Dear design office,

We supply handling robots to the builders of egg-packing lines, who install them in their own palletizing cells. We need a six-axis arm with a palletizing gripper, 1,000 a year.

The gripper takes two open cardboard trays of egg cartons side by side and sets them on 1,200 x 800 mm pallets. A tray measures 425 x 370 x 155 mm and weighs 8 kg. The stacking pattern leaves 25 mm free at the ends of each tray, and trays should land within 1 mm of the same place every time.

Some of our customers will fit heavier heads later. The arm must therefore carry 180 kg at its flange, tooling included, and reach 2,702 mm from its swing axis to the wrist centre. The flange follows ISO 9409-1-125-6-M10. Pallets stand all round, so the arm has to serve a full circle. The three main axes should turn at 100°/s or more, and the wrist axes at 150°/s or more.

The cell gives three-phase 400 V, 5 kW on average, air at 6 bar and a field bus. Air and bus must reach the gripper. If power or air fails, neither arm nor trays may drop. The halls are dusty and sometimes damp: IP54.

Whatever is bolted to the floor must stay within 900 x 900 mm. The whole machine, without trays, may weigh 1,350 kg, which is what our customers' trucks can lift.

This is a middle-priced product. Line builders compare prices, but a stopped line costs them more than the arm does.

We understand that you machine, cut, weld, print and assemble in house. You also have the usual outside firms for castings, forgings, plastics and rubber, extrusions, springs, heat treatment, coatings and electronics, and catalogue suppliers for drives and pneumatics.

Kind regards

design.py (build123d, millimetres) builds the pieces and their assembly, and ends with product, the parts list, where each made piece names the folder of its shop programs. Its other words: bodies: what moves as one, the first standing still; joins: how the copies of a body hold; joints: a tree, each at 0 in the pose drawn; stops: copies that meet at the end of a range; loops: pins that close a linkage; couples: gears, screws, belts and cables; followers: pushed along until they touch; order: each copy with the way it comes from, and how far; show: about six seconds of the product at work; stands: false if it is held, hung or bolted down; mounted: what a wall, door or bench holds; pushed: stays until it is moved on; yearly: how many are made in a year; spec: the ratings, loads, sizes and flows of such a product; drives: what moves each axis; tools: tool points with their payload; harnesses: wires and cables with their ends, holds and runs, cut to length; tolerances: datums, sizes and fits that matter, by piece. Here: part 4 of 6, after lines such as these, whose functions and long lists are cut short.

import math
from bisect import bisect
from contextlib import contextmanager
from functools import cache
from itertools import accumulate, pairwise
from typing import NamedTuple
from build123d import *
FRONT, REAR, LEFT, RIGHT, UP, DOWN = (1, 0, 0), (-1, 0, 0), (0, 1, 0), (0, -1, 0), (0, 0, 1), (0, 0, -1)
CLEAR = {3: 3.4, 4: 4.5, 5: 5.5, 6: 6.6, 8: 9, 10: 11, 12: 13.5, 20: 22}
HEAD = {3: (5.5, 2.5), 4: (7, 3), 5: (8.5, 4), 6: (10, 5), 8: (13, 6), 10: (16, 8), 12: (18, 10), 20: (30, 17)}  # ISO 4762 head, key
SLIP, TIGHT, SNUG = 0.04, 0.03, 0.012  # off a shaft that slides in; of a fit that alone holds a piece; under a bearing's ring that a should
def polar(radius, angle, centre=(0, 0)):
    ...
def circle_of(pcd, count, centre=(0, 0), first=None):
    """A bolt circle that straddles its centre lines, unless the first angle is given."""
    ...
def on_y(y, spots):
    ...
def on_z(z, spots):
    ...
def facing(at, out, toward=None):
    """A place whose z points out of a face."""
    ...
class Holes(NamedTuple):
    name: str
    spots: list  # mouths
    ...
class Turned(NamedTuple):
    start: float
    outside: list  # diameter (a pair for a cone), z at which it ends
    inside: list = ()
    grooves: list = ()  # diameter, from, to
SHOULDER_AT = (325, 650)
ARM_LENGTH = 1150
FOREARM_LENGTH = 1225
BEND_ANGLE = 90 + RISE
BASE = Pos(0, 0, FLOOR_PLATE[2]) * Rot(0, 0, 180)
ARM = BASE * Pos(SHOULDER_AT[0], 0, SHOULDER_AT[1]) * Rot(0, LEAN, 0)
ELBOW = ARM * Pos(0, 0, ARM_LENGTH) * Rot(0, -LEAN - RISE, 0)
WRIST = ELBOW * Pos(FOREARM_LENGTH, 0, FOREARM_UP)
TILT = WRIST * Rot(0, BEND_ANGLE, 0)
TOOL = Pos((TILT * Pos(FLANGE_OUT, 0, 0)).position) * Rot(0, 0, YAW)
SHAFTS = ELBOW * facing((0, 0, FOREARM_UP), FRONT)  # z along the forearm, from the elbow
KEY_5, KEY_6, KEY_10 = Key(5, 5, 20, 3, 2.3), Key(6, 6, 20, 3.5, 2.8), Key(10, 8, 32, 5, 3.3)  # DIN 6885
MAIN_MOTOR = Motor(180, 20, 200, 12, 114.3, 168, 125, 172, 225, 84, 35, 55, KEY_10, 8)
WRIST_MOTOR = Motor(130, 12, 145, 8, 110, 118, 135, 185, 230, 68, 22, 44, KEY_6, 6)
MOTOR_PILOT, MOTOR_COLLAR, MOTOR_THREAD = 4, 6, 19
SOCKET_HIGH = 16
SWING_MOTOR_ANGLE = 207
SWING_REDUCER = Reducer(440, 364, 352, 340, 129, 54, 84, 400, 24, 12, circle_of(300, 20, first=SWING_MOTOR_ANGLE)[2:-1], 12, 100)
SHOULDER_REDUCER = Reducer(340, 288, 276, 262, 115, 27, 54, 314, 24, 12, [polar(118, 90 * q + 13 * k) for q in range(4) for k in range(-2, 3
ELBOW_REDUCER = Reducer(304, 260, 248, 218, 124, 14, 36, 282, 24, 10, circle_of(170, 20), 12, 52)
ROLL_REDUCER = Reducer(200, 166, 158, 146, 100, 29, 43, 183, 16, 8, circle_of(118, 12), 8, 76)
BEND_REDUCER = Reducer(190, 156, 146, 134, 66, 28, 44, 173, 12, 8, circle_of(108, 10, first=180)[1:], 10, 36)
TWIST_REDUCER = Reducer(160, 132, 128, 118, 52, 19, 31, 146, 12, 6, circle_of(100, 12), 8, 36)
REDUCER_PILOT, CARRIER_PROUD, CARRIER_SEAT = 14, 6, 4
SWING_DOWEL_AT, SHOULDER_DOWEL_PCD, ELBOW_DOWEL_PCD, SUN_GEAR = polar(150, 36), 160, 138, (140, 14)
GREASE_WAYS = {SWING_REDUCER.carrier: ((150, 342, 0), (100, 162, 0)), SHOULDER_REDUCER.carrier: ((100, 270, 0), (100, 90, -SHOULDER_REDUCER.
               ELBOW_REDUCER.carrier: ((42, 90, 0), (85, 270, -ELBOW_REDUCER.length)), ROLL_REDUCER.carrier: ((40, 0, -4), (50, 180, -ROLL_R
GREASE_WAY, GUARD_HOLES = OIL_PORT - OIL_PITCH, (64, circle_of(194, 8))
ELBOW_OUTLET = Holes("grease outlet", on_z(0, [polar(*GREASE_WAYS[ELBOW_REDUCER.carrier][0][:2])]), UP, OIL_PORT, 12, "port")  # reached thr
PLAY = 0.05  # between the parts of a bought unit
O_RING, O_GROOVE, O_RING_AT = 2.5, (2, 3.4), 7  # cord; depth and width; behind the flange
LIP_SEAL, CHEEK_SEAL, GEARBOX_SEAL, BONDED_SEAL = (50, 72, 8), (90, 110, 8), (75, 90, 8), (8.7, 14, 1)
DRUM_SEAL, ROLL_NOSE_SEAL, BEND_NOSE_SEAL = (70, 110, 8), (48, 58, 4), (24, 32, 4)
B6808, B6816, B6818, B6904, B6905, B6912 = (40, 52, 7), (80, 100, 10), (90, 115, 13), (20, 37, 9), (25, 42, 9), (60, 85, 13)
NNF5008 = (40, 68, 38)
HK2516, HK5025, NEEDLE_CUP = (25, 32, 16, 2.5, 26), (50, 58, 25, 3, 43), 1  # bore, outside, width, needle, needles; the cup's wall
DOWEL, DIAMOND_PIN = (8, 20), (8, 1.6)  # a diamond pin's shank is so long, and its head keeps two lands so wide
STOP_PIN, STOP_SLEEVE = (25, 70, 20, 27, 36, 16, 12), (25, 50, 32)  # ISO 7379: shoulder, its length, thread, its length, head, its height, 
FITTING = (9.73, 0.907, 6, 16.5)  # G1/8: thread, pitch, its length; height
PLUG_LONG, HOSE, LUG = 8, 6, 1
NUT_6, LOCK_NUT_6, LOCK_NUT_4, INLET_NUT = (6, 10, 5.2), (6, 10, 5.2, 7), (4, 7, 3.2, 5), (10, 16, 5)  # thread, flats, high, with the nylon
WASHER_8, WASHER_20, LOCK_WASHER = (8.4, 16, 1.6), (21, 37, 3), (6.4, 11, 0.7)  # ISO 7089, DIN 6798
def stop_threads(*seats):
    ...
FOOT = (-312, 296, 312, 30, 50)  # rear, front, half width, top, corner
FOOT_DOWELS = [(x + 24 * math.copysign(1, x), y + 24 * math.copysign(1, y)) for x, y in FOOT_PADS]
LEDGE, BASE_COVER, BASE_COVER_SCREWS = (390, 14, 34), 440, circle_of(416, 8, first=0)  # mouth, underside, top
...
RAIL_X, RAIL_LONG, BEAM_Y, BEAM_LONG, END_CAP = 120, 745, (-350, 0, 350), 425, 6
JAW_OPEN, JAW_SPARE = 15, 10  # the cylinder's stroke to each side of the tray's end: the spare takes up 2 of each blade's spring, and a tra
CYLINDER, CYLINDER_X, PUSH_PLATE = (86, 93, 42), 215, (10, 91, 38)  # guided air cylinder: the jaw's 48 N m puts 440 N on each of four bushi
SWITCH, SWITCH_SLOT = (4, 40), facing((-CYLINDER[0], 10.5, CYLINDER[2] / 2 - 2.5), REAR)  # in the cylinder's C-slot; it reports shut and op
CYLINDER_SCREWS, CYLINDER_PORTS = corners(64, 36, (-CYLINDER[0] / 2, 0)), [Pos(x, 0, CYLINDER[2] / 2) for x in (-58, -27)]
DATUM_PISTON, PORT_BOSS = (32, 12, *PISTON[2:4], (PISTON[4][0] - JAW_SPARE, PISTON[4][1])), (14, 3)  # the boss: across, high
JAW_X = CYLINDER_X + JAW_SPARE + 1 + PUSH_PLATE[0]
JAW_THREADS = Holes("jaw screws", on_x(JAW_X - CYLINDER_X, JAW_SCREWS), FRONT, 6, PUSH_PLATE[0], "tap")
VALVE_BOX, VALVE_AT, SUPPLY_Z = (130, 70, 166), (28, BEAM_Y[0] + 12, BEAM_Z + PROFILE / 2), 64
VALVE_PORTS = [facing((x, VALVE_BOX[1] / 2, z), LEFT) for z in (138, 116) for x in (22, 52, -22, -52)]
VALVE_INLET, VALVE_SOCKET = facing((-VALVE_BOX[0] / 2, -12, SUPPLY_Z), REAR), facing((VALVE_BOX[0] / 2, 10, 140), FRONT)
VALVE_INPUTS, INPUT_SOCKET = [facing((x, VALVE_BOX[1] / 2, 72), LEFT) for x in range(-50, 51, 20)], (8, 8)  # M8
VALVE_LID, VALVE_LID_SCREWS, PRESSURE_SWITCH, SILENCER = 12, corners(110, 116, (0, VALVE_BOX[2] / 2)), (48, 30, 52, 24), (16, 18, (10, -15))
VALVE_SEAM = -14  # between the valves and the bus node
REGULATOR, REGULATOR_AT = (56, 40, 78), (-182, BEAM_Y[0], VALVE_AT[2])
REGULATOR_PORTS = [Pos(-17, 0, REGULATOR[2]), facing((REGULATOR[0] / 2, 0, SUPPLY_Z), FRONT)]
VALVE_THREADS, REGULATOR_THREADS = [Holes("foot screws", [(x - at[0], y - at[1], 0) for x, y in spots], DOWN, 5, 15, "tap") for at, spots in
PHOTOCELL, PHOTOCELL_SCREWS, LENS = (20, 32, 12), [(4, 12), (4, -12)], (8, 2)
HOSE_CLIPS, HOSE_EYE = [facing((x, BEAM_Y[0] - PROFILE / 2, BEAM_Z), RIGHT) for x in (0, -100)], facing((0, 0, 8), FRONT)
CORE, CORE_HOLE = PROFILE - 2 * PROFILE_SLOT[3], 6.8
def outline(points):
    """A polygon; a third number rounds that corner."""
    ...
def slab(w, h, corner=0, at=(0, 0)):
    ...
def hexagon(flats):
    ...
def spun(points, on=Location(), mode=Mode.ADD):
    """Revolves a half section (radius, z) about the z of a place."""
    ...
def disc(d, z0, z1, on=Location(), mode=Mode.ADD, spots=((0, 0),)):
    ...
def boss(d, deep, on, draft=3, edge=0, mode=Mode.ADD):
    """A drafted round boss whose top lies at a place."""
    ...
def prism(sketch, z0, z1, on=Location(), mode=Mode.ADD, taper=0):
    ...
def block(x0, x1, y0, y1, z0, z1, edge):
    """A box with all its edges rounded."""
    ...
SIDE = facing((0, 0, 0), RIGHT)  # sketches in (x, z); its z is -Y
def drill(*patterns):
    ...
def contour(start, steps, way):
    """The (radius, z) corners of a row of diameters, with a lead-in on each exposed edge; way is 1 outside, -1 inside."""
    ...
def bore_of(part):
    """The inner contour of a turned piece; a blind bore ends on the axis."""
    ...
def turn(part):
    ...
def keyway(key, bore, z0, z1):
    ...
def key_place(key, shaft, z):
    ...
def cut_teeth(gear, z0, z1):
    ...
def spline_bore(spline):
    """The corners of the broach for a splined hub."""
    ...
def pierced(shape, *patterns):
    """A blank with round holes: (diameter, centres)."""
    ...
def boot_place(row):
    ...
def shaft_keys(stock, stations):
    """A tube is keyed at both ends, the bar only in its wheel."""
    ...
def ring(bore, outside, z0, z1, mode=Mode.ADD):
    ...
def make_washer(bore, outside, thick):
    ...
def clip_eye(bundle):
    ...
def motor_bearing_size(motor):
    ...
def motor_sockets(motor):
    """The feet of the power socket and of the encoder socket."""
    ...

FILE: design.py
def make_motor_encoder(motor):
    socket = motor_sockets(motor)[1]
    with BuildPart() as encoder:
        boss(motor.cap - 4, motor.length - motor.braked, Pos(0, 0, motor.length), 2, 6)
        if motor == MAIN_MOTOR:
            prism(outline([(34, 0), (20, socket.position.Y, 6), (-20, socket.position.Y, 6), (-34, 0)]), motor.braked, motor.length - 8)
        else:
            prism(slab(20, 34, 5, (socket.position.X, socket.position.Y - 7)), motor.braked, socket.position.Z)
        disc(12, 0, SOCKET_HIGH, socket)
        disc(0.75 * motor.cap, motor.braked, motor.length - 14, mode=Mode.SUBTRACT)
    return encoder.part


# ---------------------------------------------------------------- bought: cycloidal reducers


def main_bearings(unit):
    """Bore, outside and width of the two angular-contact bearings, and the z at which each stands."""
    deep = round(unit.carrier / 30)
    width = round(1.6 * deep)
    return unit.carrier - 2 * deep, unit.carrier + deep / 2, width, (-round(0.3 * unit.length) - width, -round(0.86 * unit.length))


def o_ring_z(unit):
    return O_RING_AT - unit.front if unit == BEND_REDUCER else -unit.back - O_RING_AT


def make_reducer_case(unit):
    bore, outside, width, (first, second) = main_bearings(unit)
    pilot = [] if unit == BEND_REDUCER else [(unit.body - SLIP, -unit.back)]
    with BuildPart() as case:
        turn(Turned(-unit.length, [(unit.tail - SLIP, -unit.back - REDUCER_PILOT * len(pilot)), *pilot, (unit.flange, -unit.front), (unit.body - SLIP, -CARRIER_PROUD)]))
        disc(unit.carrier + 1, -unit.length, 0, mode=Mode.SUBTRACT)
        disc(outside, second, first + width, mode=Mode.SUBTRACT)
        ring(bore + 1, outside, second + width, first)  # the ring of pins
        if unit == SHOULDER_REDUCER:  # open guard over the spur stage
            ring(unit.carrier + 1, unit.tail - SLIP, -unit.length - 1, -unit.length)
            ring(unit.bore, unit.tail - SLIP, -unit.length - 4, -unit.length - 1)
            disc(GUARD_HOLES[0], -unit.length - 4, -unit.length - 1, mode=Mode.SUBTRACT, spots=GUARD_HOLES[1])
        if unit == BEND_REDUCER:  # the carrier's screws go in through the end wall
            inner, outer = BEND_END_WALL
            ring(unit.carrier + 1, unit.tail - SLIP, -inner, -unit.length)
            ring(BEND_TAIL, unit.tail - SLIP, -outer, -inner)
            disc(HEAD[unit.screw][0] + 2, -outer, -inner, Rot(0, 0, -BEND_ANGLE), Mode.SUBTRACT, unit.spots)
        ring(unit.body - 2 * O_GROOVE[0], unit.body, o_ring_z(unit) - O_GROOVE[1] / 2, o_ring_z(unit) + O_GROOVE[1] / 2, Mode.SUBTRACT)
        disc(CLEAR[unit.case_screw], -unit.back, -unit.front, mode=Mode.SUBTRACT, spots=circle_of(unit.case_pcd, unit.case_count))
    return case.part


def make_main_bearing(unit):
    return make_washer(*main_bearings(unit)[:3])


def carrier_holes(unit):
    if unit in (SHOULDER_REDUCER, ELBOW_REDUCER):
        dowel = ((SHOULDER_DOWEL_PCD if unit == SHOULDER_REDUCER else ELBOW_DOWEL_PCD) / 2, 0, 0)
        return [Holes("screws", on_z(0, unit.spots), UP, unit.screw, 25, "tap"), Holes("dowel", [dowel], UP, DOWEL[0], DOWEL[1] / 2, "ream")] + [ELBOW_OUTLET] * (unit == ELBOW_REDUCER)
    if unit == TWIST_REDUCER:
        return [Holes("screws", on_z(0, unit.spots), UP, unit.screw, 18, "tap")]
    tube = [Holes("tube screws", on_z(-unit.length, TUBE_SCREWS), DOWN, 5, 14, "tap"), Holes("dowel", on_z(0, [SWING_DOWEL_AT]), UP, DOWEL[0], DOWEL[1] / 2, "ream")] if unit == SWING_REDUCER else []
    return [Holes("screws", on_z(0, unit.spots), UP, CLEAR[unit.screw], unit.length), *tube]


def make_reducer_carrier(unit, spigot=0, closed=False):
    """With its cranks and cycloid discs."""
    bore, _, width, (first, second) = main_bearings(unit)
    with BuildPart() as carrier:
        turn(Turned(-unit.length, [(unit.carrier, second - PLAY), (bore - 2 * PLAY, first + width + PLAY), (unit.carrier - SLIP, 0)] + [(spigot - SLIP, CARRIER_SEAT)] * bool(spigot)))
        disc(unit.bore, -unit.length, -CARRIER_SEAT if closed else CARRIER_SEAT, mode=Mode.SUBTRACT)
        if unit == SWING_REDUCER:
            disc(SUN_GEAR[0] + 2, -SUN_GEAR[1] - 2, 0, mode=Mode.SUBTRACT)
        else:
            disc(unit.bore + 8, -unit.length / 2 - 5, -unit.length / 2 + 5, mode=Mode.SUBTRACT)
        if unit.carrier in GREASE_WAYS:
            discs = (first + second + width) / 2
            ring(bore - GREASE_WAY / 2, bore, discs - GREASE_WAY, discs + GREASE_WAY, Mode.SUBTRACT)
            for radius, angle, mouth in GREASE_WAYS[unit.carrier]:
                disc(GREASE_WAY, mouth, discs + math.copysign(GREASE_WAY / 2, discs - mouth), mode=Mode.SUBTRACT, spots=[polar(radius, angle)])
                disc(GREASE_WAY - 1, radius, bore / 2, Rot(0, 0, angle) * facing((0, 0, discs), FRONT), Mode.SUBTRACT)
        drill(*carrier_holes(unit))
    return carrier.part


def make_centre_gear():
    with BuildPart() as gear:
        turn(Turned(SWING_Z - SUN_GEAR[1], [(SUN_GEAR[0], SWING_TEETH[0]), (SWING_WHEEL.tip, SWING_TEETH[1])],
                    [(B6818[1] + 2, WHEEL_BEARINGS[0]), (B6818[1] - SNUG, WHEEL_CLIP), (B6818[1] - 7, SWING_TEETH[1])]))
        cut_teeth(SWING_WHEEL, *SWING_TEETH)
    return gear.part


def make_input_gear(length):
    with BuildPart() as gear:
        turn(Turned(-length, [(LIP_SEAL[0] - 1, 18 - length), (32, -MAIN_MOTOR.reach - 12), (LIP_SEAL[0], -MOTOR_COLLAR)], [(CLEAR[8], -MAIN_MOTOR.reach - 2), (MAIN_MOTOR.shaft, -MOTOR_COLLAR)]))
        keyway(KEY_10, MAIN_MOTOR.shaft, -MAIN_MOTOR.reach, -MOTOR_COLLAR)
    return gear.part


def input_journal(unit, end):
    """The part of an input shaft that runs in its carrier."""
    return [(unit.bore - 2 * PLAY, -unit.length / 2 - 5 + PLAY), (unit.bore + 7, -unit.length / 2 + 5 - PLAY), (unit.bore - 2 * PLAY, end)]


def make_roll_input():
    with BuildPart() as sleeve:
        turn(Turned(-ROLL_REDUCER.length, input_journal(ROLL_REDUCER, -20), [((70, ROLL_SPLINE.pitch), 4 - ROLL_REDUCER.length), (ROLL_SPLINE.pitch, -20)]))
        prism(outline(spline_bore(ROLL_SPLINE)), -ROLL_REDUCER.length, 0, mode=Mode.SUBTRACT)
    return sleeve.part


def make_bend_input():
    with BuildPart() as shaft:
        turn(Turned(-BEND_END_WALL[1], [(BEND_TAIL - 2 * PLAY, 1 - BEND_END_WALL[0]), (24, -BEND_REDUCER.length), *input_journal(BEND_REDUCER, 0),
                                (24, KNUCKLE_Y - BEND_HUB), (SPLINE.tip, BEND_INPUT_END.spots[0][2])]))
        cut_teeth(SPLINE, KNUCKLE_Y - BEND_HUB, BEND_INPUT_END.spots[0][2])
        drill(BEND_INPUT_END)
    return shaft.part


def make_twist_input():
    shoulder = LAY_X + TWIST_HUB - TWIST_X_OUT
    with BuildPart() as shaft:
        turn(Turned(TWIST_INPUT_END.spots[0][2], [(SPLINE.tip, shoulder), (24, -TWIST_REDUCER.length), *input_journal(TWIST_REDUCER, -8)]))
        cut_teeth(SPLINE, TWIST_INPUT_END.spots[0][2], shoulder)
        drill(TWIST_INPUT_END)
    return shaft.part


# ---------------------------------------------------------------- bought: balancer, along x from the eye at the origin


def balancer_eye():
    disc(EYE[0], -EYE[1] / 2, EYE[1] / 2)
    disc(EYE_BORE, -EYE[1], EYE[1], mode=Mode.SUBTRACT)


def make_balancer_barrel():
    barrel, end, bore, bottom, top, _, rod = BALANCER
    liner, jacket, foot, head, port = GAS_JACKET
    with BuildPart() as cylinder:
        spun([(0, 30), (EYE[1] / 2 - 2, 30), (EYE[1] / 2 - 2, 84), (barrel / 2, 92, 8), (barrel / 2, end, 6), (rod / 2, end), (rod / 2, top), (bore / 2, top), (bore / 2, bottom), (0, bottom)], facing((0, 0, 0), FRONT))
        spun([(liner / 2, foot), (jacket / 2, foot), (jacket / 2, head), (liner / 2, head)], facing((0, 0, 0), FRONT), Mode.SUBTRACT)
        disc(port, -liner / 2 - 1, liner / 2 + 1, mode=Mode.SUBTRACT, spots=[(top - port / 2 - 1, 0)])
        balancer_eye()
    return cylinder.part


def make_balancer_rod():
    _, _, bore, bottom, _, piston, rod = BALANCER
    length = round(BALANCER_SPAN - bottom - 15)
    with BuildPart() as plunger:
        spun([(0, 30), (rod / 2 - PLAY, 30), (rod / 2 - PLAY, length - piston), (bore / 2 - PLAY, length - piston), (bore / 2 - PLAY, length), (0, length)], facing((0, 0, 0), REAR))
        balancer_eye()
    return plunger.part


# ---------------------------------------------------------------- board, sockets and boxes


def make_encoder_board():
    with BuildPart() as board:
        extrude(pierced(slab(*BOARD[:2]), (3.2, BOARD_HOLES), (3, BOARD_PEGS)), BOARD[2])
    return board.part


def make_backup_cell():
    with BuildPart() as cell:
        Cylinder(CELL[0] / 2, CELL[1])
        fillet(cell.edges().filter_by(GeomType.CIRCLE), 1)
    return cell.part


def make_base_socket():
    with BuildPart() as socket:
        prism(pierced(slab(SOCKET_HOLE[0] + 36, SOCKET_HOLE[1] + 10, 6), (CLEAR[4], [(y, z - SOCKET_AT[1]) for y, z in SOCKET_SCREWS])), 0, 5)
        prism(slab(*SOCKET_HOLE, 4), -SOCKET_HIGH, 30)
        prism(slab(SOCKET_HOLE[0] - 8, SOCKET_HOLE[1] - 8, 2), 14, 30, mode=Mode.SUBTRACT)
        disc(7, -SOCKET_HOLE[1] / 2 - 6, SOCKET_HOLE[1] / 2 + 6, SIDE, spots=[(-45, 10), (45, 10)])  # pegs for the hood's levers
    return socket.part


def air_ports(places):
    for place in places:
        disc(FITTING[0], -FITTING[2] - 1, 0, place, Mode.SUBTRACT)
        disc(3, -FITTING[2] - 6, 0, place, Mode.SUBTRACT)


def make_user_outlet():
    with BuildPart() as outlet:
        prism(pierced(slab(*OUTLET[:2], 3), (CLEAR[5], OUTLET_SCREWS)), 0, OUTLET[2])
        for socket in OUTLET_SOCKETS:
            disc(12, 0, SOCKET_HIGH, socket)
        air_ports(OUTLET_PORTS)
    return outlet.part


def make_io_box():
    with BuildPart() as box:
        prism(pierced(slab(*BOX[:2], 8), (CLEAR[6], BOX_SCREWS)), 0, BOX_LID_Z)
        prism(pierced(slab(BOX[0] - 2 * BOX_WALL, BOX[1] - 2 * BOX_WALL), (20, BOX_LID_SCREWS)), BOX_WALL / 2, BOX_LID_Z, mode=Mode.SUBTRACT)
        for socket in BOX_SOCKETS:
            disc(12, 0, SOCKET_HIGH, socket)
        air_ports(BOX_PORTS)
        drill(BOX_LID_THREADS)
    return box.part


def make_io_box_lid():
    with BuildPart() as lid:
        prism(slab(*BOX[:2], 8), BOX_LID_Z, BOX[2])
        fillet(lid.edges().group_by(Axis.Z)[-1], 3)
        drill(Holes("lid screws", on_z(BOX[2], BOX_LID_SCREWS), UP, CLEAR[4], BOX[2] - BOX_LID_Z, sink=(8, 8)))
    return lid.part


def holder_foot(screws):
    return pierced(slab(2 * screws[0][0] + 14, HOLDER[2], 4), (CLEAR[6], screws))


def make_conduit_holder(eye):
    bore, outside, wide, high, foot = HOLDER
    with BuildPart() as holder:
        prism(holder_foot(HOLDER_SCREWS), 0, foot)
        prism(slab(outside / 2, wide), foot, high)
        disc(outside, -wide / 2, wide / 2, eye)
        disc(bore, -wide, wide, eye, Mode.SUBTRACT)
    return holder.part


def make_end_clamp():
    across, long = OUTLET_STUB
    with BuildPart() as clamp:
        prism(holder_foot(END_CLAMP_SCREWS), 0, HOLDER[4])
        spun(contour(END_CLAMP.start, END_CLAMP.outside, 1) + bore_of(END_CLAMP)[::-1], END_CLAMP_EYE)
        disc(across, END_CLAMP.inside[1][0] / 2 + 1, long, CLAMP_OUTLET)
        disc(BRANCH, 0, long, CLAMP_OUTLET, Mode.SUBTRACT)
    return clamp.part


# ---------------------------------------------------------------- bought: gripper parts and the load


def make_cylinder_body(sizes, spare, ports):
    """x points out of the front face."""
    bore, rod, guide, apart, piston = sizes
    along = facing((0, 0, 0), FRONT)
    with BuildPart() as cylinder:
        prism(slab(*CYLINDER[1:], 3), -CYLINDER[0], 0, along)
        for port in ports:
            disc(PORT_BOSS[0], -PORT_BOSS[1], 0, port)
        disc(bore, piston[0] - spare, piston[1] + JAW_OPEN, along, Mode.SUBTRACT)
        disc(rod, piston[1], 0, along, Mode.SUBTRACT)
        disc(guide, -CYLINDER[0], 0, along, Mode.SUBTRACT, [(apart, 0), (-apart, 0)])
        disc(CLEAR[5], -CYLINDER[2], CYLINDER[2], mode=Mode.SUBTRACT, spots=CYLINDER_SCREWS)
        air_ports(ports)
        disc(SWITCH[0], -CYLINDER[0], 0, SWITCH_SLOT, Mode.SUBTRACT)
        prism(slab(2.5, SWITCH[0], at=(0, SWITCH[0] / 2)), -CYLINDER[0], 0, SWITCH_SLOT, Mode.SUBTRACT)
    return cylinder.part


def make_cylinder_slide(sizes):
    bore, rod, guide, apart, piston = sizes
    along, face = facing((0, 0, 0), FRONT), JAW_X - CYLINDER_X
    with BuildPart() as slide:
        prism(slab(*PUSH_PLATE[1:], 2), face - PUSH_PLATE[0], face, along)
        disc(rod - 2 * PLAY, piston[1], face - PUSH_PLATE[0], along)
        disc(bore - 2 * PLAY, *piston, along)
        disc(guide - 2 * PLAY, -CYLINDER[0] - JAW_OPEN, face - PUSH_PLATE[0], along, spots=[(apart, 0), (-apart, 0)])
        drill(JAW_THREADS)
    return slide.part


def make_cylinder_switch():
    """It slides along the slot, where its own screw clamps it."""
    with BuildPart() as switch:
        disc(SWITCH[0] - SLIP, -SWITCH[1], 0)
    return switch.part


def make_photocell():
    """It looks down from z = 0, and its lead leaves along x."""
    with BuildPart() as photocell:
        prism(pierced(slab(*PHOTOCELL[:2], 2), (CLEAR[3], PHOTOCELL_SCREWS)), 0, PHOTOCELL[2])
        disc(LENS[0], -LENS[1], 0)
    return photocell.part


def make_valve_terminal():
    with BuildPart() as terminal:
        prism(slab(*VALVE_BOX[:2], 4), 0, VALVE_BOX[2])
        fillet(terminal.edges().group_by(Axis.Z)[-1], 3)
        lid, (long, wide, high, under) = facing((0, -VALVE_BOX[1] / 2, 0), RIGHT), PRESSURE_SWITCH
        seam = slab(VALVE_BOX[0], VALVE_BOX[2]) - slab(VALVE_BOX[0] - 2, VALVE_BOX[2] - 2, 2)
        prism(Pos(0, VALVE_BOX[2] / 2) * seam, -VALVE_LID, -VALVE_LID - 1, lid, Mode.SUBTRACT)
        prism(slab(2, VALVE_BOX[2], at=(VALVE_SEAM, VALVE_BOX[2] / 2)), 0, -2, lid, Mode.SUBTRACT)
        disc(HEAD[5][0], 0, 2, lid, spots=VALVE_LID_SCREWS)
        for at in VALVE_LID_SCREWS:
            prism(hexagon(HEAD[5][1]), 0, 2, lid * Pos(*at), Mode.SUBTRACT)
        side, face, top = -VALVE_BOX[0] / 2, VALVE_LID + 2 - VALVE_BOX[1] / 2, VALVE_BOX[2] - under
        add(block(side - long, side + 4, face, face + wide, top - high, top, 2))
        boss(SILENCER[0], SILENCER[1], Pos(*SILENCER[2], VALVE_BOX[2] + SILENCER[1]), 2, 2)
        disc(12, 0, SOCKET_HIGH, VALVE_SOCKET)
        for socket in VALVE_INPUTS:
            disc(INPUT_SOCKET[0], 0, INPUT_SOCKET[1], socket)
        air_ports([*VALVE_PORTS, VALVE_INLET])
        drill(VALVE_THREADS)
    return terminal.part


def make_regulator():
    with BuildPart() as regulator:
        prism(slab(*REGULATOR[:2], 5), 0, REGULATOR[2])
        boss(28, 26, Pos(10, 0, REGULATOR[2] + 26), 4, 3)  # knob
        boss(32, 10, facing((0, -REGULATOR[1] / 2 - 10, SUPPLY_Z - 6), RIGHT), 3, 2)  # gauge
        air_ports(REGULATOR_PORTS)
        drill(REGULATOR_THREADS)
    return regulator.part


def make_hose_clip():
    """Its hammer foot turns under the lips of a T-slot."""
    mouth, lip, width, *_ = PROFILE_SLOT
    with BuildPart() as clip:
        prism(slab(mouth - 1, width - 4), -lip - 2, -lip)
        disc(mouth - 0.2, -lip, 0)
        prism(slab(mouth + 2, width), 0, 4)
        disc(HOSE + 5, -4, 4, HOSE_EYE)
        disc(HOSE, -5, 5, HOSE_EYE, Mode.SUBTRACT)
    return clip.part


def make_end_cap():
    with BuildPart() as cap:
        prism(slab(PROFILE, PROFILE, 3), 0, END_CAP)
        disc(CORE_HOLE + 3 * TIGHT, -8, 0)
    return cap.part


def make_egg_tray():
    """The rim lies on z = 0."""
    (long, wide, high), (rim, floor, deep) = TRAY, TRAY_NOTCH
    with BuildPart() as tray:
        prism(slab(long, wide), -high, 0)
        prism(slab(long - 2 * TRAY_WALL, wide - 2 * TRAY_WALL), -50, 0, mode=Mode.SUBTRACT)
        for out in (FRONT, REAR):
            prism(outline([(rim / 2, 0), (-rim / 2, 0), (-floor / 2, -deep, 12), (floor / 2, -deep, 12)]), long / 2 - TRAY_WALL, long / 2, facing((0, 0, 0), out, (0, out[0], 0)), Mode.SUBTRACT)
        with BuildSketch(Plane.XY.offset(-50)):  # lids of the egg cartons
            with GridLocations(long / 4 - 3, wide / 2 - 5, 4, 2):
                RectangleRounded(long / 4 - 8, wide / 2 - 10, 16)
        extrude(amount=26, taper=15)
    return tray.part


# ---------------------------------------------------------------- where each copy goes, in the order of assembly
PLACES, WHERE, BODIES, JOINS, BENCHES = {}, {}, {"base": []}, [], [[]]
BEARINGS = {"6808": B6808, "6816": B6816, "6818": B6818, "6904": B6904, "6905": B6905, "6912": B6912}
NEEDLE_BEARINGS = {"HK2516": HK2516, "HK5025": HK5025}
SHAFT_SEALS = {"Lip seal": LIP_SEAL, "Cheek seal": CHEEK_SEAL, "Gearbox seal": GEARBOX_SEAL, "Drum seal": DRUM_SEAL, "Roll nose seal": ROLL_NOSE_SEAL, "Bend nose seal": BEND_NOSE_SEAL}
SHARES = {"bend": ["bend rotor with roll"] * 2, "twist": ["twist rotor with roll", "twist rotor with bend"]}
MOTORS = {"Main": MAIN_MOTOR, "Shoulder": MAIN_MOTOR, "Wrist": WRIST_MOTOR}  # the shoulder's has a stronger brake, which holds the arm if the balancer loses its gas
OVER_THE_RING = [(0, 0, 70), (0, 5, 0), (0, 0, 70)]  # the roll motor is lifted over the elbow's ring once its pinion is out of mesh
REDUCERS = {"Swing": SWING_REDUCER, "Shoulder": SHOULDER_REDUCER, "Elbow": ELBOW_REDUCER, "Roll": ROLL_REDUCER, "Bend": BEND_REDUCER, "Twist": TWIST_REDUCER}


def spot(place, *at):
    return [round(v, 3) for v in (place * Pos(*at)).position]


def way(place, *along):
    return [round(v, 6) for v in ((place * Pos(*(along or UP))).position - place.position).normalized()]


def lift(place, z):
    return place * Pos(0, 0, z)


def flip(place, z=0):
    return place * facing((0, 0, z), DOWN)


def mouths(frame, holes, above=0):
    return [lift(frame * facing(at, holes.out), above) for at in holes.spots]


def enter(name, body_, *places):
    """Enters copies of a piece, and gives their names."""
    names = [f"{name}-{len(PLACES.get(name, [])) + k + 1}" for k in range(len(places))]
    PLACES.setdefault(name, []).extend(places)
    BODIES.setdefault(body_, []).extend(names)
    WHERE.update(zip(names, places))
    return names


def way_in(place, travel):
    """Along the z of the place, from behind if the travel is negative; a list gives several moves, from the place outward."""
    if isinstance(travel, list):
        return {"path": [spot(Location((0, 0, 0), place.orientation), *move) for move in travel]}
    return {"from": way(place, 0, 0, travel), "travel": abs(travel)} if travel else {}


def put(names, travel):
    """One step, in the frame of its first copy."""
    BENCHES[-1].append({"put": names, **way_in(WHERE[names[0]], travel)})
    return names[0]


def fit(name, body_, places, travel=0, to=None, by="press"):
    names = enter(name, body_, *(places if isinstance(places, list) else [places]))
    JOINS.extend([copy, to, by] for copy in names if to)
    return put(names, travel)


@contextmanager
def aside(name, place, travel):
    """What is fitted inside is built on a bench, and then goes on as one."""
    BENCHES.append([])
    yield
    steps = BENCHES.pop()
    BENCHES[-1] += [{"group": name, "steps": steps}, {"put": [f"@{name}"], **way_in(place, travel)}]


def bolt(body_, d, length, places, travel=None):
    return fit(f"Screw M{d}x{length}", body_, places, travel or length + 2)


def bearing(code, place, travel, shaft, housing, cage=None):
    """shaft and housing: the body of each ring, and the copy that it is pressed on; a ring without one is a push fit between stops."""
    rings = enter(f"Bearing {code} inner ring", shaft[0], place) + enter(f"Bearing {code} outer ring", housing[0], place)
    JOINS.extend([copy, seat[1], "press"] for copy, seat in zip(rings, (shaft, housing)) if seat[1])
    put(rings + enter(f"Bearing {code} cage", cage or housing[0], place), travel)


def needle_bearing(code, body_, place, travel, housing):
    cup = enter(f"Bearing {code} cup", body_, place)
    JOINS.append([*cup, housing, "press"])
    put(cup + enter(f"Bearing {code} needles", body_, place), travel)


def reducer(name, case, carrier, *more):
    """case and carrier: body and place."""
    unit = REDUCERS[name]
    put(enter(f"{name} reducer case", *case) + enter(f"{name} reducer carrier", *carrier) + list(more)
        + enter(f"{name} main bearing", case[0], *[lift(case[1], z) for z in main_bearings(unit)[3]]), 0)
    fit(f"{name} O-ring", case[0], lift(case[1], o_ring_z(unit)), 70 if unit == BEND_REDUCER else -70)


def case_screws(unit, body_, place, length):
    bolt(body_, unit.case_screw, length, [place * Pos(x, y, -unit.front) for x, y in circle_of(unit.case_pcd, unit.case_count)])

def carrier_screws(unit, body_, place, length):
    bolt(body_, unit.screw, length, [flip(place * Pos(x, y), -unit.length) for x, y in unit.spots])


def servo(joint, size, body_, place, phase, gear, seat, screw):
    """A motor with its gear keyed on; seat: the z at which the end screw or its washer bears."""
    motor, rotor, turned = MOTORS[size], f"{joint} rotor", place * Rot(0, 0, phase)
    with aside(f"{joint} motor", place, OVER_THE_RING if joint == "roll" else 20 - seat):
        put([name for part in ("frame", "stator", "brake", "encoder") for name in enter(f"{size} motor {part}", body_, place)] + enter(f"{size} motor rotor", rotor, turned)
            + [name for z, rides in zip((motor.thick - motor_bearing_size(motor)[2], motor.wound), SHARES.get(joint, [body_] * 2)) for name in enter(f"{size} motor bearing", rides, lift(place, z))], 0)
        fit(f"Key {motor.key.width}", rotor, turned * key_place(motor.key, motor.shaft, motor.key_at), 12)
        keyed = fit(gear, rotor, turned, -motor.reach)
        if joint == "roll":
            bearing("6904", lift(place, seat), -20, (rotor, keyed), (body_, None))
        washer, (*_, thick) = ("Pinion washer", PINION_WASHER) if size == "Wrist" else ("Bonded seal", BONDED_SEAL)
        fit(washer, rotor, flip(turned, seat), 25)
        bolt(rotor, motor.tapped, screw, flip(turned, seat - thick))
    bolt(body_, motor.screw, 25 if size == "Wrist" else 35, [place * Pos(x, y, motor.thick) for x, y in circle_of(motor.pcd, 4)])


def mesh(wheel, pinion, toward, phase=0):
    """The angle of a tooth gap of the pinion that lies in this direction from the wheel."""
    return toward + 180 + 180 / pinion.teeth + (toward - phase) * wheel.teeth / pinion.teeth


def twist_bevel(body_, place, housing, cage=None):
    """A small mitre gear in its two bearings."""
    bevel = enter("Twist bevel", body_, place)
    bearing("6905", lift(place, INNER_BEARINGS[0]), -30, (body_, bevel[0]), housing, cage)
    put(bevel, -80)
    bearing("6905", lift(place, INNER_BEARINGS[1]), 60, (body_, bevel[0]), housing, cage)
    fit("Circlip 25", body_, lift(place, INNER_CLIP), 50, bevel[0], "snap")


def end_screw(body_, place, face):
    fit("Bevel washer", body_, flip(place, face), 10)
    bolt(body_, 6, 16, flip(place, face - BEVEL_WASHER[2]))


def transfer_unit(name, housing, body_, turning, place, phase, holes, screw):
    turned = place * Rot(0, 0, phase)
    fit("Cartridge shim", body_, lift(place, INNER_CLIP - holes.depth), 60)
    with aside(name, place, 100):
        holder = fit(housing, body_, place)
        if housing == "Trunnion":
            bearing("6818", lift(place, INNER_CLIP - B6818[2]), 20, (body_, holder), ("tilt", None))
        twist_bevel(turning, turned, (body_, holder))
        fit("Transfer gear", turning, turned, 80)
        end_screw(turning, turned, SMALL_FACE[0])
    bolt(body_, 6, screw, mouths(place, holes, -CARTRIDGE_SINK[1]))


def input_bevel(name, place, blank):
    turning = f"{name.lower()} input"
    fit("Bevel shim", turning, lift(place, blank.outside[-1][1]), -40)
    fit(f"{name} input bevel", turning, place, -40)
    end_screw(turning, place, blank.start)


def drive_shaft(name, stock, stations, *bearings, nose=0):
    """Built on the bench, where its bearings are pressed on by their inner rings. bearings: code, z, the body into which the outer ring slides."""
    turning = f"{name.lower()} shaft"
    with aside(turning, SHAFTS, GEARBOX_X - FOREARM_LENGTH):
        shaft = fit(f"{name} shaft", turning, SHAFTS)
        fit("Key 5", turning, [SHAFTS * key_place(KEY_5, stock[2], z) for z in shaft_keys(stock, stations)], 10)
        wheel = fit(f"{name} wheel", turning, SHAFTS, -60, shaft)
        for code, z, housing in bearings:
            bearing(code, lift(SHAFTS, z), stations[3] - z if z > stations[0] else -20, (turning, wheel), (housing, None))
        end_ = fit(f"{name} spline end", turning, SHAFTS, 40, shaft)
        if nose:
            fit(f"{name} nose seal", turning, flip(SHAFTS, nose), -10, end_)
        else:
            fit("Dowel 5x24", turning, mouths(SHAFTS, CROSS_HOLE, -CROSS_PIN[1]), 26, shaft)


def stop_pins(body_, seats, sleeved_seats):
    fit("Stop sleeve", body_, [BASE * facing(seat.at, seat.out) for seat in sleeved_seats], 20)
    fit("Stop pin", body_, mouths(BASE, stop_threads(*seats)), STOP_PIN[1] + STOP_PIN[3] + 2)


def clip(bundle, body_, place, nut=False, thick=SHEET):
    """A P-clip with its screw; gives the clip's name and the place of its eye."""
    name = fit(f"P-clip {bundle}", body_, place, 10)
    bolt(body_, 6, 16 if nut else 12, lift(place, CLIP_LEG))
    if nut:
        fit("Lock nut M6", body_, flip(place, -thick), 15)
    return name, place * clip_eye(bundle)


def earth_nuts(face):
    """A washer that bites through the paint and its nut, then the same over a cable lug; gives the lug's place."""
    lug = lift(face, LOCK_WASHER[2] + NUT_6[2])
    for place in (face, lift(lug, LUG)):
        fit("Lock washer", "base", place, 20)
        fit("Nut M6", "base", lift(place, LOCK_WASHER[2]), 20)
    return lug


# Screws are class 12.9, and go in with threadlocker unless they have a lock nut; metal faces and threads that close a grease room get liquid gasket

# Swing
SWING, SWING_MOTOR = lift(BASE, SWING_Z), BASE * facing(SWING_MOTOR_SEAT.at, UP, LEFT)
fit("Floor plate", "base", BASE)
FLOOR_PINS, FLOOR_PIN_LINE = mouths(BASE, FLOOR_HOLES[1], -FLOOR_HOLES[1].depth), Vector(FOOT_DOWELS[0]) - Vector(FOOT_DOWELS[2])
fit("Dowel 8x20", "base", FLOOR_PINS[0], 20, "Floor plate-1")
fit("Diamond pin 8x20", "base", FLOOR_PINS[1] * facing((0, 0, 0), UP, tuple(FLOOR_PIN_LINE)), 20, "Floor plate-1")
with aside("swing unit", BASE, 40):
    fit("Base", "base", BASE)
    with aside("swing reducer", BASE, 80):
        reducer("Swing", ("base", SWING), ("turret", SWING))
        with aside("cable tube", BASE, -400):
            fit("Cable tube", "turret", BASE)
            fit("Tube foot O-ring", "turret", lift(BASE, TUBE_SEALS["Tube foot O-ring"][1]), 190)
            fit("Cable riser", "turret", BASE, 220, "Cable tube-1")
        bolt("turret", 5, 20, mouths(BASE, TUBE_HOLES))
        with aside("centre gear", BASE, 280):
            fit("Swing centre gear", "centre gear", BASE)
            for z in WHEEL_BEARINGS[::-1]:  # pressed in by their outer rings; the inner ones slide on the tube
                bearing("6818", lift(BASE, z), -50, ("turret", None), ("centre gear", "Swing centre gear-1"))
        fit("Circlip 90", "turret", lift(BASE, WHEEL_CLIP), 240, "Cable tube-1", "snap")
        fit("Diamond pin 8x20", "turret", SWING * facing((*SWING_DOWEL_AT, -DOWEL[1] / 2), UP, (*SWING_DOWEL_AT, 0)), 20, "Swing reducer carrier-1")
        fit("Tube head O-ring", "turret", lift(BASE, TUBE_SEALS["Tube head O-ring"][1]), 220)
    case_screws(SWING_REDUCER, "base", SWING, 50)
    fit("Stop lever", "stop lever", BASE * Pos(*STOP_SEATS[0].at), 20)
    stop_pins("base", STOP_SEATS, STOP_SEATS[1:])
    with aside("turret", BASE, 280):
        fit("Turret", "turret", BASE)
        stop_pins("turret", [DOG_SEAT], [DOG_SEAT])
        fit("Balancer pin", "turret", BASE * facing(EAR_SEAT.at, RIGHT), PIN_SEAT + 5, "Turret-1")
    carrier_screws(SWING_REDUCER, "turret", SWING, 150)
    fit("Base gasket", "base", lift(BASE, LEDGE[1] - LIMITER[2]), -30)
    fit("Gasket sleeve", "base", mouths(BASE, BASE_COVER_THREADS), 20)
    fit("Base cover", "base", flip(BASE, LEDGE[1] - LIMITER[2]), 20)
    bolt("base", 6, 16, mouths(BASE, BASE_COVER_THREADS, LIMITER[2] + SHEET))
for row_, travel_ in ((slice(0, 4), [(0, 0, 90), (0, 120, 0)]), (slice(4, 8), 90)):  # the left row comes in under the turret's flank
    fit("Washer M20", "base", mouths(BASE, BASE_HOLES[0])[row_], travel_)
    bolt("base", 20, 60, mouths(BASE, BASE_HOLES[0], WASHER_20[2])[row_], travel_)
needle_bearing("HK5025", "turret", BASE * Pos(*SWING_MOTOR_XY, PINION_NEEDLES), 110, "Turret-1")
fit("Lip seal", "turret", lift(SWING_MOTOR, -SWING_MOTOR_SEAT.steps[1][1]), 25, "Turret-1")
servo("swing", "Main", "turret", SWING_MOTOR, mesh(SWING_WHEEL, SWING_PINION, SWING_MOTOR_ANGLE) - 90, "Swing pinion", SWING_PINION_SHAFT.inside[0][1], 45)
for ports in (SWING_PORTS, SWING_INLET, PEDESTAL_VENT, SHOULDER_OUTLET):
    fit("Grease plug", "turret", mouths(BASE, ports), 12)
for stud in SHOULDER_BUFFERS:
    fit("Buffer", "turret", mouths(BASE, stud), 15)
fit("Blanking cap", "turret", [BASE * facing(at, RIGHT) for at in on_y(WALL_Y, TURRET_PRINTS)], 15, "Turret-1")
bolt("turret", 6, 12, mouths(BASE, BLANKED_THREADS))

# Shoulder
SHOULDER_CASE, SHOULDER_CARRIER = ARM * facing((0, SHOULDER_Y, 0), LEFT), BASE * facing((SHOULDER_AT[0], SHOULDER_Y, SHOULDER_AT[1]), LEFT)
SHOULDER_MOTOR = BASE * facing(SHOULDER_MOTOR_SEAT.at, LEFT)
with aside("lower arm", SHOULDER_CASE, -220):
    fit("Lower arm", "arm", ARM)
    fit("Balancer pin", "arm", ARM * facing(CRANK_SEAT.at, RIGHT), PIN_SEAT + 5, "Lower arm-1")
    with aside("shoulder reducer", SHOULDER_CASE, 120):
        reducer("Shoulder", ("arm", SHOULDER_CASE), ("turret", SHOULDER_CARRIER))
        fit("Diamond pin 8x20", "turret", mouths(SHOULDER_CARRIER, carrier_holes(SHOULDER_REDUCER)[1], -DOWEL[1] / 2), 20, "Shoulder reducer carrier-1")
    case_screws(SHOULDER_REDUCER, "arm", SHOULDER_CASE, 50)
    for seat, threads_ in zip(COVER_SEATS, COVER_THREADS):
        fit("Arm cover", "arm", ARM * seat, 30)
        bolt("arm", 5, 10, mouths(ARM, threads_, SHEET))
    for stud in ARM_BUFFERS:
        fit("Buffer", "arm", mouths(ARM, stud), 15)
    fit("Grease plug", "arm", mouths(ARM, ARM_PORTS), 12)
bolt("turret", 12, 55, mouths(BASE, TURRET_HOLES[2]))
fit("Lip seal", "turret", lift(SHOULDER_MOTOR, -SHOULDER_MOTOR_SEAT.steps[1][1]), 25, "Turret-1")
servo("shoulder", "Shoulder", "turret", SHOULDER_MOTOR, 0, "Shoulder input gear", -SHOULDER_INPUT, 120)

# Balancer: pinned while empty, and then charged
BALANCER_SLOPE = math.degrees(math.atan2(CRANK_NOW[1] - BALANCER_AT[1], CRANK_NOW[0] - BALANCER_AT[0]))
BARREL = BASE * facing((BALANCER_AT[0], BALANCER_Y, BALANCER_AT[1]), RIGHT) * Rot(0, 0, BALANCER_SLOPE)
ROD = BARREL * Pos(BALANCER_SPAN, 0)
with aside("balancer", BARREL, 60):
    put(enter("Balancer barrel", "barrel", BARREL) + enter("Balancer rod", "rod", ROD), 0)
    for link, part_, place_ in (("turret", "barrel", BARREL), ("arm", "rod", ROD)):
        bearing("NNF5008", lift(place_, -NNF5008[2] / 2), 50, (link, None), (part_, f"Balancer {part_}-1"))
for link, pin_ in (("turret", "Balancer pin-1"), ("arm", "Balancer pin-2")):
    fit("Circlip 40", link, lift(WHERE[pin_], PIN_CLIP), 15, pin_, "snap")
    fit("Pin keeper", link, lift(WHERE[pin_], PIN_END), 10)
    bolt(link, 12, 140, lift(WHERE[pin_], PIN_END + PIN_KEEPER[2]))

# Elbow
ELBOW_CASE, ELBOW_CARRIER = ELBOW * facing((0, ELBOW_Y, 0), RIGHT), ARM * facing((0, ELBOW_Y, ARM_LENGTH), RIGHT)
ELBOW_MOTOR = ELBOW * facing(ELBOW_MOTOR_SEAT.at, LEFT, REAR)
with aside("elbow housing", ELBOW_CASE, -150):
    fit("Elbow housing", "upper arm", ELBOW)
    with aside("elbow reducer", ELBOW_CASE, 150):
        reducer("Elbow", ("upper arm", ELBOW_CASE), ("arm", ELBOW_CARRIER))
        fit("Diamond pin 8x20", "arm", mouths(ELBOW_CARRIER, carrier_holes(ELBOW_REDUCER)[1], -DOWEL[1] / 2), 20, "Elbow reducer carrier-1")
    case_screws(ELBOW_REDUCER, "upper arm", ELBOW_CASE, 40)
    fit("Grease plug", "arm", mouths(ELBOW_CARRIER, ELBOW_OUTLET), 12)
    for ports in (ELBOW_PORTS, BULKHEAD_HOLES):
        fit("Grease plug", "upper arm", mouths(ELBOW, ports), 12)
bolt("arm", 12, 60, mouths(ARM, ELBOW_SCREWS))
fit("Lip seal", "upper arm", lift(ELBOW_MOTOR, -ELBOW_MOTOR_SEAT.steps[1][1]), 25, "Elbow housing-1")
servo("elbow", "Main", "upper arm", ELBOW_MOTOR, 0, "Elbow input gear", -ELBOW_INPUT, 90)
with aside("forearm", SHAFTS, 30):
    fit("Forearm", "upper arm", SHAFTS)
    fit("Drum seal", "upper arm", flip(SHAFTS, DRUM_SEAL_X + DRUM_SEAL[2]), -100, "Forearm-1")
    fit("Grease plug", "upper arm", mouths(SHAFTS, DRUM_PORT), 12)
fit("Forearm screw", "upper arm", mouths(ELBOW, ELBOW_HOLES[2], FOREARM_FLANGE[1]), FOREARM_SCREW[1])

# Wrist
ROLL, TWIST_CASE = lift(SHAFTS, ROLL_X_OUT), TILT * facing((TWIST_X_OUT, 0, 0), FRONT)
BEND_CASE, BEND_CARRIER = [frame * facing((0, -KNUCKLE_Y, 0), LEFT) for frame in (TILT, WRIST)]
NECK_AXIS, CROSS_AXIS, LID_PLACE = WRIST * facing((0, 0, 0), REAR), WRIST * facing((0, 0, 0), LEFT), TILT * facing((0, CASE_Y, 0), LEFT)
CROSS_PHASE = 180 / SMALL_BEVEL.teeth
LAY_PHASE = CROSS_PHASE - BEND_ANGLE
with aside("neck", ROLL, 90):
    fit("Wrist neck", "neck", WRIST)
    with aside("bend bevel", NECK_AXIS, 170):
        fit("Bend bevel", "bend shaft", NECK_AXIS)
        twist_bevel("twist shaft", NECK_AXIS, ("bend shaft", "Bend bevel-1"), "twist shaft with bend")
        for z in OUTER_BEARINGS:
            bearing("6912", lift(NECK_AXIS, z), 80, ("bend shaft", "Bend bevel-1"), ("neck", None))
        fit("Circlip 60", "bend shaft", lift(NECK_AXIS, OUTER_CLIP), 50, "Bend bevel-1", "snap")
    fit("Neck sleeve", "neck", NECK_AXIS, 120)
    for ports in NECK_PORTS + KNUCKLE_PORTS:
        fit("Grease plug", "neck", mouths(WRIST, ports), 12)
    with aside("roll reducer", ROLL, -20):
        reducer("Roll", ("upper arm", ROLL), ("neck", ROLL), *enter("Roll input sleeve", "roll shaft", ROLL))
    carrier_screws(ROLL_REDUCER, "neck", ROLL, 120)
case_screws(ROLL_REDUCER, "upper arm", ROLL, 35)
with aside("tilting body", TWIST_CASE, 170):
    fit("Tilting body", "tilt", TILT)
    fit("Cheek seal", "tilt", flip(CROSS_AXIS, INNER_CLIP - B6818[2] - 1), -50, "Tilting body-1")
transfer_unit("cross shaft", "Trunnion", "neck", "cross shaft", CROSS_AXIS, CROSS_PHASE, TRUNNION_HOLES, 30)
fit("Keeper washer", "tilt", mouths(TILT, KEEPER_THREADS), 30)
bolt("tilt", 5, 10, mouths(TILT, KEEPER_THREADS, KEEPER[2]))
with aside("bend reducer", BEND_CASE, -70):
    turned_ = BEND_CARRIER * Rot(0, 0, 180 / LARGE_BEVEL.teeth)
    reducer("Bend", ("tilt", BEND_CASE), ("neck", BEND_CARRIER), *enter("Bend input shaft", "bend input", turned_))
    input_bevel("Bend", flip(turned_, KNUCKLE_Y), BEND_INPUT_BEVEL)
carrier_screws(BEND_REDUCER, "neck", BEND_CARRIER, 80)
fit("Bend cap", "tilt", flip(BEND_CASE, -BEND_REDUCER.back), 45)
CAP_FACE = TILT * facing((0, CLAMP_PLATE_Y, 0), RIGHT)
bolt("tilt", 8, 40, [CAP_FACE * Pos(*at) for at in CAP_HOLES.spots if at[:2] not in CLAMP_PLATE_SCREWS])
transfer_unit("lay shaft", "Lay cartridge", "tilt", "lay shaft", TILT * facing((LAY_X, 0, 0), LEFT), LAY_PHASE, LAY_HOLES, 16)
with aside("twist reducer", TWIST_CASE, 75):
    turned_ = TWIST_CASE * Rot(0, 0, -90 - LAY_PHASE)
    reducer("Twist", ("tilt", TWIST_CASE), ("tool", flip(TOOL, FLANGE_THICK)), *enter("Twist input shaft", "twist input", turned_))
    input_bevel("Twist", lift(turned_, LAY_X - TWIST_X_OUT), TWIST_INPUT_BEVEL)
case_screws(TWIST_REDUCER, "tilt", TWIST_CASE, 25)
fit("Dowel 5x16", "tilt", mouths(TILT, TILT_HOLES[2], -LID_DOWEL[1] / 2), 15, "Tilting body-1")
with aside("wrist lid", LID_PLACE, 30):
    turned_ = TILT * facing((IDLER_X, 0, 0), LEFT) * Rot(0, 0, mesh(TRANSFER, TRANSFER, 0, LAY_PHASE))
    fit("Wrist lid", "tilt", LID_PLACE)
    with aside("idler", turned_, -20):
        needle_bearing("HK2516", "idler", lift(turned_, (sum(IDLER_Y) - HK2516[2]) / 2), 20, fit("Idler gear", "idler", turned_))
        fit("Idler pin", "tilt", turned_, 25)
        fit("Thrust washer", "tilt", lift(turned_, IDLER_CLIP), -10)
        fit("Circlip 25", "tilt", flip(turned_, IDLER_CLIP), 10, "Idler pin-1", "snap")
    fit("Bonded seal", "tilt", mouths(LID_PLACE, IDLER_SCREW, -IDLER_SCREW.sink[1]), 15)
    bolt("tilt", 8, 20, mouths(LID_PLACE, IDLER_SCREW, BONDED_SEAL[2] - IDLER_SCREW.sink[1]))
bolt("tilt", 5, 16, mouths(TILT, LID_THREADS, LID[0]))
for frame, ports in ((LID_PLACE, LID_PORTS), (TILT, BEVEL_PORTS)):
    fit("Grease plug", "tilt", mouths(frame, ports), 12)
fit("Tool flange", "tool", TOOL, -20)
bolt("tool", 8, 25, mouths(TOOL, FLANGE_HOLES[0], -FLANGE_HOLES[0].sink[1]))

# Wrist gearbox
fit("Gearbox seal", "upper arm", lift(SHAFTS, GEARBOX_SEAL_X), -130, "Elbow housing-1")
drive_shaft("Roll", ROLL_TUBE, ROLL_SHAFT, *[("6816", z, "upper arm") for z in ROLL_BEARINGS], nose=ROLL_NOSE)
drive_shaft("Bend", BEND_TUBE, BEND_SHAFT, ("6912", ROLL_X, "roll shaft"), nose=BEND_NOSE)
drive_shaft("Twist", TWIST_BAR, TWIST_SHAFT, ("6808", BEND_X, "bend shaft"), ("6808", TWIST_WHEEL.start, "upper arm"))
fit("Shim", "upper arm", lift(SHAFTS, TWIST_WHEEL.start - SHIM[2]), -10)
fit("Dowel 8x20", "upper arm", mouths(ELBOW, ELBOW_HOLES[4], -DOWEL[1] / 2), 20, "Elbow housing-1")
fit("Motor plate", "upper arm", SHAFTS, -30)
bolt("upper arm", 8, 30, mouths(SHAFTS, PLATE_HOLES[0], -PLATE_HOLES[0].sink[1]))
fit("Grease plug", "upper arm", mouths(SHAFTS, PLATE_PORTS), 12)
WRIST_MOTORS = [SHAFTS * facing((x, y, PLATE_X), DOWN, REAR) for x, y in WRIST_MOTOR_YZ]

for joint_, seat, toward, blank_, screw_ in zip(("Roll", "Bend", "Twist"), WRIST_MOTORS, WRIST_MOTOR_ANGLES, (ROLL_PINION, BEND_PINION, TWIST_PINION), (80, 40, 16)):
    servo(joint_.lower(), "Wrist", "upper arm", seat, 180 - mesh(WHEELS[joint_], PINIONS[joint_], toward), f"{joint_} pinion", blank_.start, screw_)

# Connector panel, with the encoder board on its shelf
PANEL_OUT, SHELF_PLACE = BASE * facing((PANEL_X, 0, 0), FRONT), BASE * Pos(SHELF[0], 0, SHELF[2]) * Rot(0, 0, 180)
SHELF_FACE, SOCKET, INLET = lift(BASE, SHELF[2] + SHEET), flip(PANEL_OUT * Pos(*SOCKET_AT)), flip(PANEL_OUT * Pos(*AIR_INLET))
STUDS = PANEL_OUT * Pos(*PANEL_EARTH, SHEET), BASE * Pos(*BASE_EARTH, FOOT[3])
fit("Panel gasket", "base", lift(PANEL_OUT, SHEET + LIMITER[2] - GASKET), -20)
fit("Gasket sleeve", "base", mouths(BASE, BASE_HOLES[2]), 10)
with aside("connector panel", PANEL_OUT, -270):
    fit("Connector panel", "base", PANEL_OUT)
    fit("Board shelf", "base", SHELF_PLACE, -60)
    fit("Lock washer", "base", [flip(PANEL_OUT * Pos(*at)) for at in SHELF_SCREWS], 10)  # they earth the shelf, and through its pillars the board's screens
    bolt("base", 6, 16, [flip(PANEL_OUT * Pos(*at), -LOCK_WASHER[2]) for at in SHELF_SCREWS])
    fit("Lock nut M6", "base", [PANEL_OUT * Pos(*at, 2 * SHEET) for at in SHELF_SCREWS], 15)
    fit("Base socket", "base", SOCKET, 25)
    bolt("base", 4, 16, [flip(PANEL_OUT * Pos(*at), -5) for at in SOCKET_SCREWS])
    fit("Lock nut M4", "base", [PANEL_OUT * Pos(*at, SHEET) for at in SOCKET_SCREWS], 15)
    fit("Air inlet", "base", INLET, 25)
    fit("Inlet nut", "base", flip(INLET, -SHEET), 20)
    fit("Earth stud", "base", lift(STUDS[0], EARTH_STUD[1]), 25)
    LUGS = [earth_nuts(STUDS[0]), earth_nuts(flip(STUDS[0], -SHEET))]
    fit("Standoff", "base", mouths(SHELF_PLACE, SHELF_THREADS), 10)
    fit("Encoder board", "base", SHELF_FACE * Pos(*BOARD_AT, STANDOFF), 20)
    bolt("base", 3, 6, mouths(SHELF_PLACE, SHELF_THREADS, STANDOFF + BOARD[2]))
    CLIPS = {"shelf": clip(TRUNK, "base", SHELF_FACE * facing((*SHELF_CLIP, 0), UP, LEFT), nut=True)}
bolt("base", 6, 20, mouths(BASE, BASE_HOLES[2], LIMITER[2] + SHEET))
fit("Earth stud", "base", lift(STUDS[1], EARTH_STUD[1]), 25)
LUGS.append(earth_nuts(STUDS[1]))
HATCH_PLACE = BASE * lift(HATCH_SEAT, LIMITER[2])
fit("Hatch gasket", "base", lift(HATCH_PLACE, -GASKET), 20)
fit("Gasket sleeve", "base", mouths(BASE, HATCH_THREADS), 10)
with aside("battery hatch", HATCH_PLACE, 30):
    fit("Battery hatch", "base", HATCH_PLACE)
    for at, outward in zip(on_z(0, CELL_CLIPS), (REAR, FRONT)):
        clip_, eye_ = clip(CELL[0], "base", HATCH_PLACE * facing(at, DOWN, outward), nut=True)
        fit("Backup cell", "base", eye_, 40, clip_, "clamp")
bolt("base", 6, 16, mouths(BASE, HATCH_THREADS, LIMITER[2] + SHEET))

# What holds the harness and the dress pack
BRACKET, OUTLET_PLACE, BOX_PLACE = ELBOW * facing((0, ELBOW_MOTOR_Y + BRACKET_THICK, 0), RIGHT, UP), ELBOW * facing(OUTLET_AT, LEFT), ELBOW * Pos(*BOX_AT)
for key_, at, size_ in zip(("tube", "wall"), WALL_CLIPS, (TRUNK, BRANCH)):
    CLIPS[key_] = clip(size_, "turret", BASE * facing((at[0], CLIP_BOSS_Y, at[1]), RIGHT, REAR))
CLIPS["gland"] = fit("Cable gland", "turret", lift(BASE, RISER_TOP), 20, "Cable riser-1"), lift(BASE, RISER_TOP + (GLAND[1] - GLAND[0]) / 2)  # the wires are bedded in it with sealant
CLIPS["post"] = clip(LIMB, "turret", BASE * facing((POST_CLIP[0], POST[2], POST_CLIP[1]), RIGHT, (-1, 0, -1)))
CLIPS["tail"] = clip(BRANCH, "turret", BASE * facing((TAIL_CLIP[0], WALL_Y, TAIL_CLIP[1]), RIGHT, UP))
CLIPS["chin"] = clip(LIMB, "turret", BASE * facing((CHIN_CLIP[0], CHIN[2], CHIN_CLIP[1]), RIGHT))
for k, at in enumerate(ARM_CLIPS):
    CLIPS[f"arm{k + 1}"] = clip(CONDUIT, "arm", ARM * facing(at, RIGHT, REAR))
fit("Cable bracket", "upper arm", BRACKET, -30)
bolt("upper arm", 8, 16, mouths(ELBOW, BRACKET_THREADS, BRACKET_THICK))
CLIPS["bracket"] = clip(BOUGH, "upper arm", ELBOW * facing((*BRACKET_CLIP, BRACKET_Z), UP, REAR), nut=True, thick=BRACKET_THICK)
BOOT, BOOT_CLIP = ELBOW * Pos(0, BOOT_Y, 0), ELBOW * facing((WAIST_CLIP[0], BRACKET_END, WAIST_CLIP[1]), RIGHT)
with aside("boot", BOOT_CLIP, 90):
    clamp_ = [fit("Boot clamp foot", "upper arm", BOOT_CLIP)]
    halves_ = [fit(f"{side} boot half", "upper arm", BOOT, [(0, -45, 0)]) for side in ("Left", "Right")]
    clamp_.append(fit("Boot clamp strap", "upper arm", BOOT_CLIP, 75))
    bolt("upper arm", 5, 10, mouths(BOOT_CLIP, STRAP_THREAD, CLIP_LINER))
    JOINS.extend([*pair, "clamp"] for pair in zip(halves_, clamp_))
    for key_, (row_, way_) in zip(("boot", "boot top"), BOOT_CUFFS):
        CLIPS[key_] = halves_[0], lift(BOOT * boot_place(row_), way_ * CUFF_LONG / 2)
        tie_ = fit(f"Cable tie {row_[3]}", "upper arm", CLIPS[key_][1])
        BENCHES[-1][-1]["in_place"] = "tied"
        JOINS.extend([half_, tie_, "tie"] for half_ in halves_)
bolt("upper arm", 6, 16, lift(BOOT_CLIP, CLIP_LEG))
fit("Lock nut M6", "upper arm", flip(BOOT_CLIP, -BRACKET_THICK), 15)
fit("User outlet", "upper arm", OUTLET_PLACE, 20)
bolt("upper arm", 5, 40, mouths(ELBOW, OUTLET_THREADS, OUTLET[2]))
fit("IO box", "upper arm", BOX_PLACE, 20)
bolt("upper arm", 6, 16, mouths(ELBOW, BOX_THREADS, BOX_WALL / 2))
fit("IO box lid", "upper arm", BOX_PLACE, 20)
bolt("upper arm", 4, 12, mouths(BOX_PLACE, BOX_LID_THREADS, 6))
HOLDERS = [SHAFTS * facing((0, top, along), LEFT) for along, _, _, top in FOREARM_PADS]
fit("Conduit holder", "upper arm", HOLDERS[0], 20)
fit("Swivel holder", "upper arm", HOLDERS[1], 20)
bolt("upper arm", 6, 20, mouths(SHAFTS, FOREARM_HOLES[2], HOLDER[4]))
END_CLAMP_PLACE = lift(CAP_FACE, SHEET) * END_CLAMP_AT
fit("Clamp plate", "tilt", CAP_FACE, 45)
bolt("tilt", 8, 45, [CAP_FACE * Pos(*at, SHEET) for at in CLAMP_PLATE_SCREWS])
fit("Conduit end clamp", "tilt", END_CLAMP_PLACE, 20)
bolt("tilt", 6, 25, [END_CLAMP_PLACE * Pos(*at, HOLDER[4]) for at in END_CLAMP_SCREWS])
fit("Lock nut M6", "tilt", [flip(END_CLAMP_PLACE * Pos(*at), -SHEET) for at in END_CLAMP_SCREWS], 12)

# Gripper
DECK_PLACE, VALVES, REGULATOR_PLACE = lift(TOOL, -SPACER_LONG), TOOL * Pos(*VALVE_AT), TOOL * Pos(*REGULATOR_AT)
RAILS = [TOOL * Pos(side * RAIL_X, 0, DECK_Z - PROFILE / 2) * Rot(0, 0, 90) for side in (1, -1)]
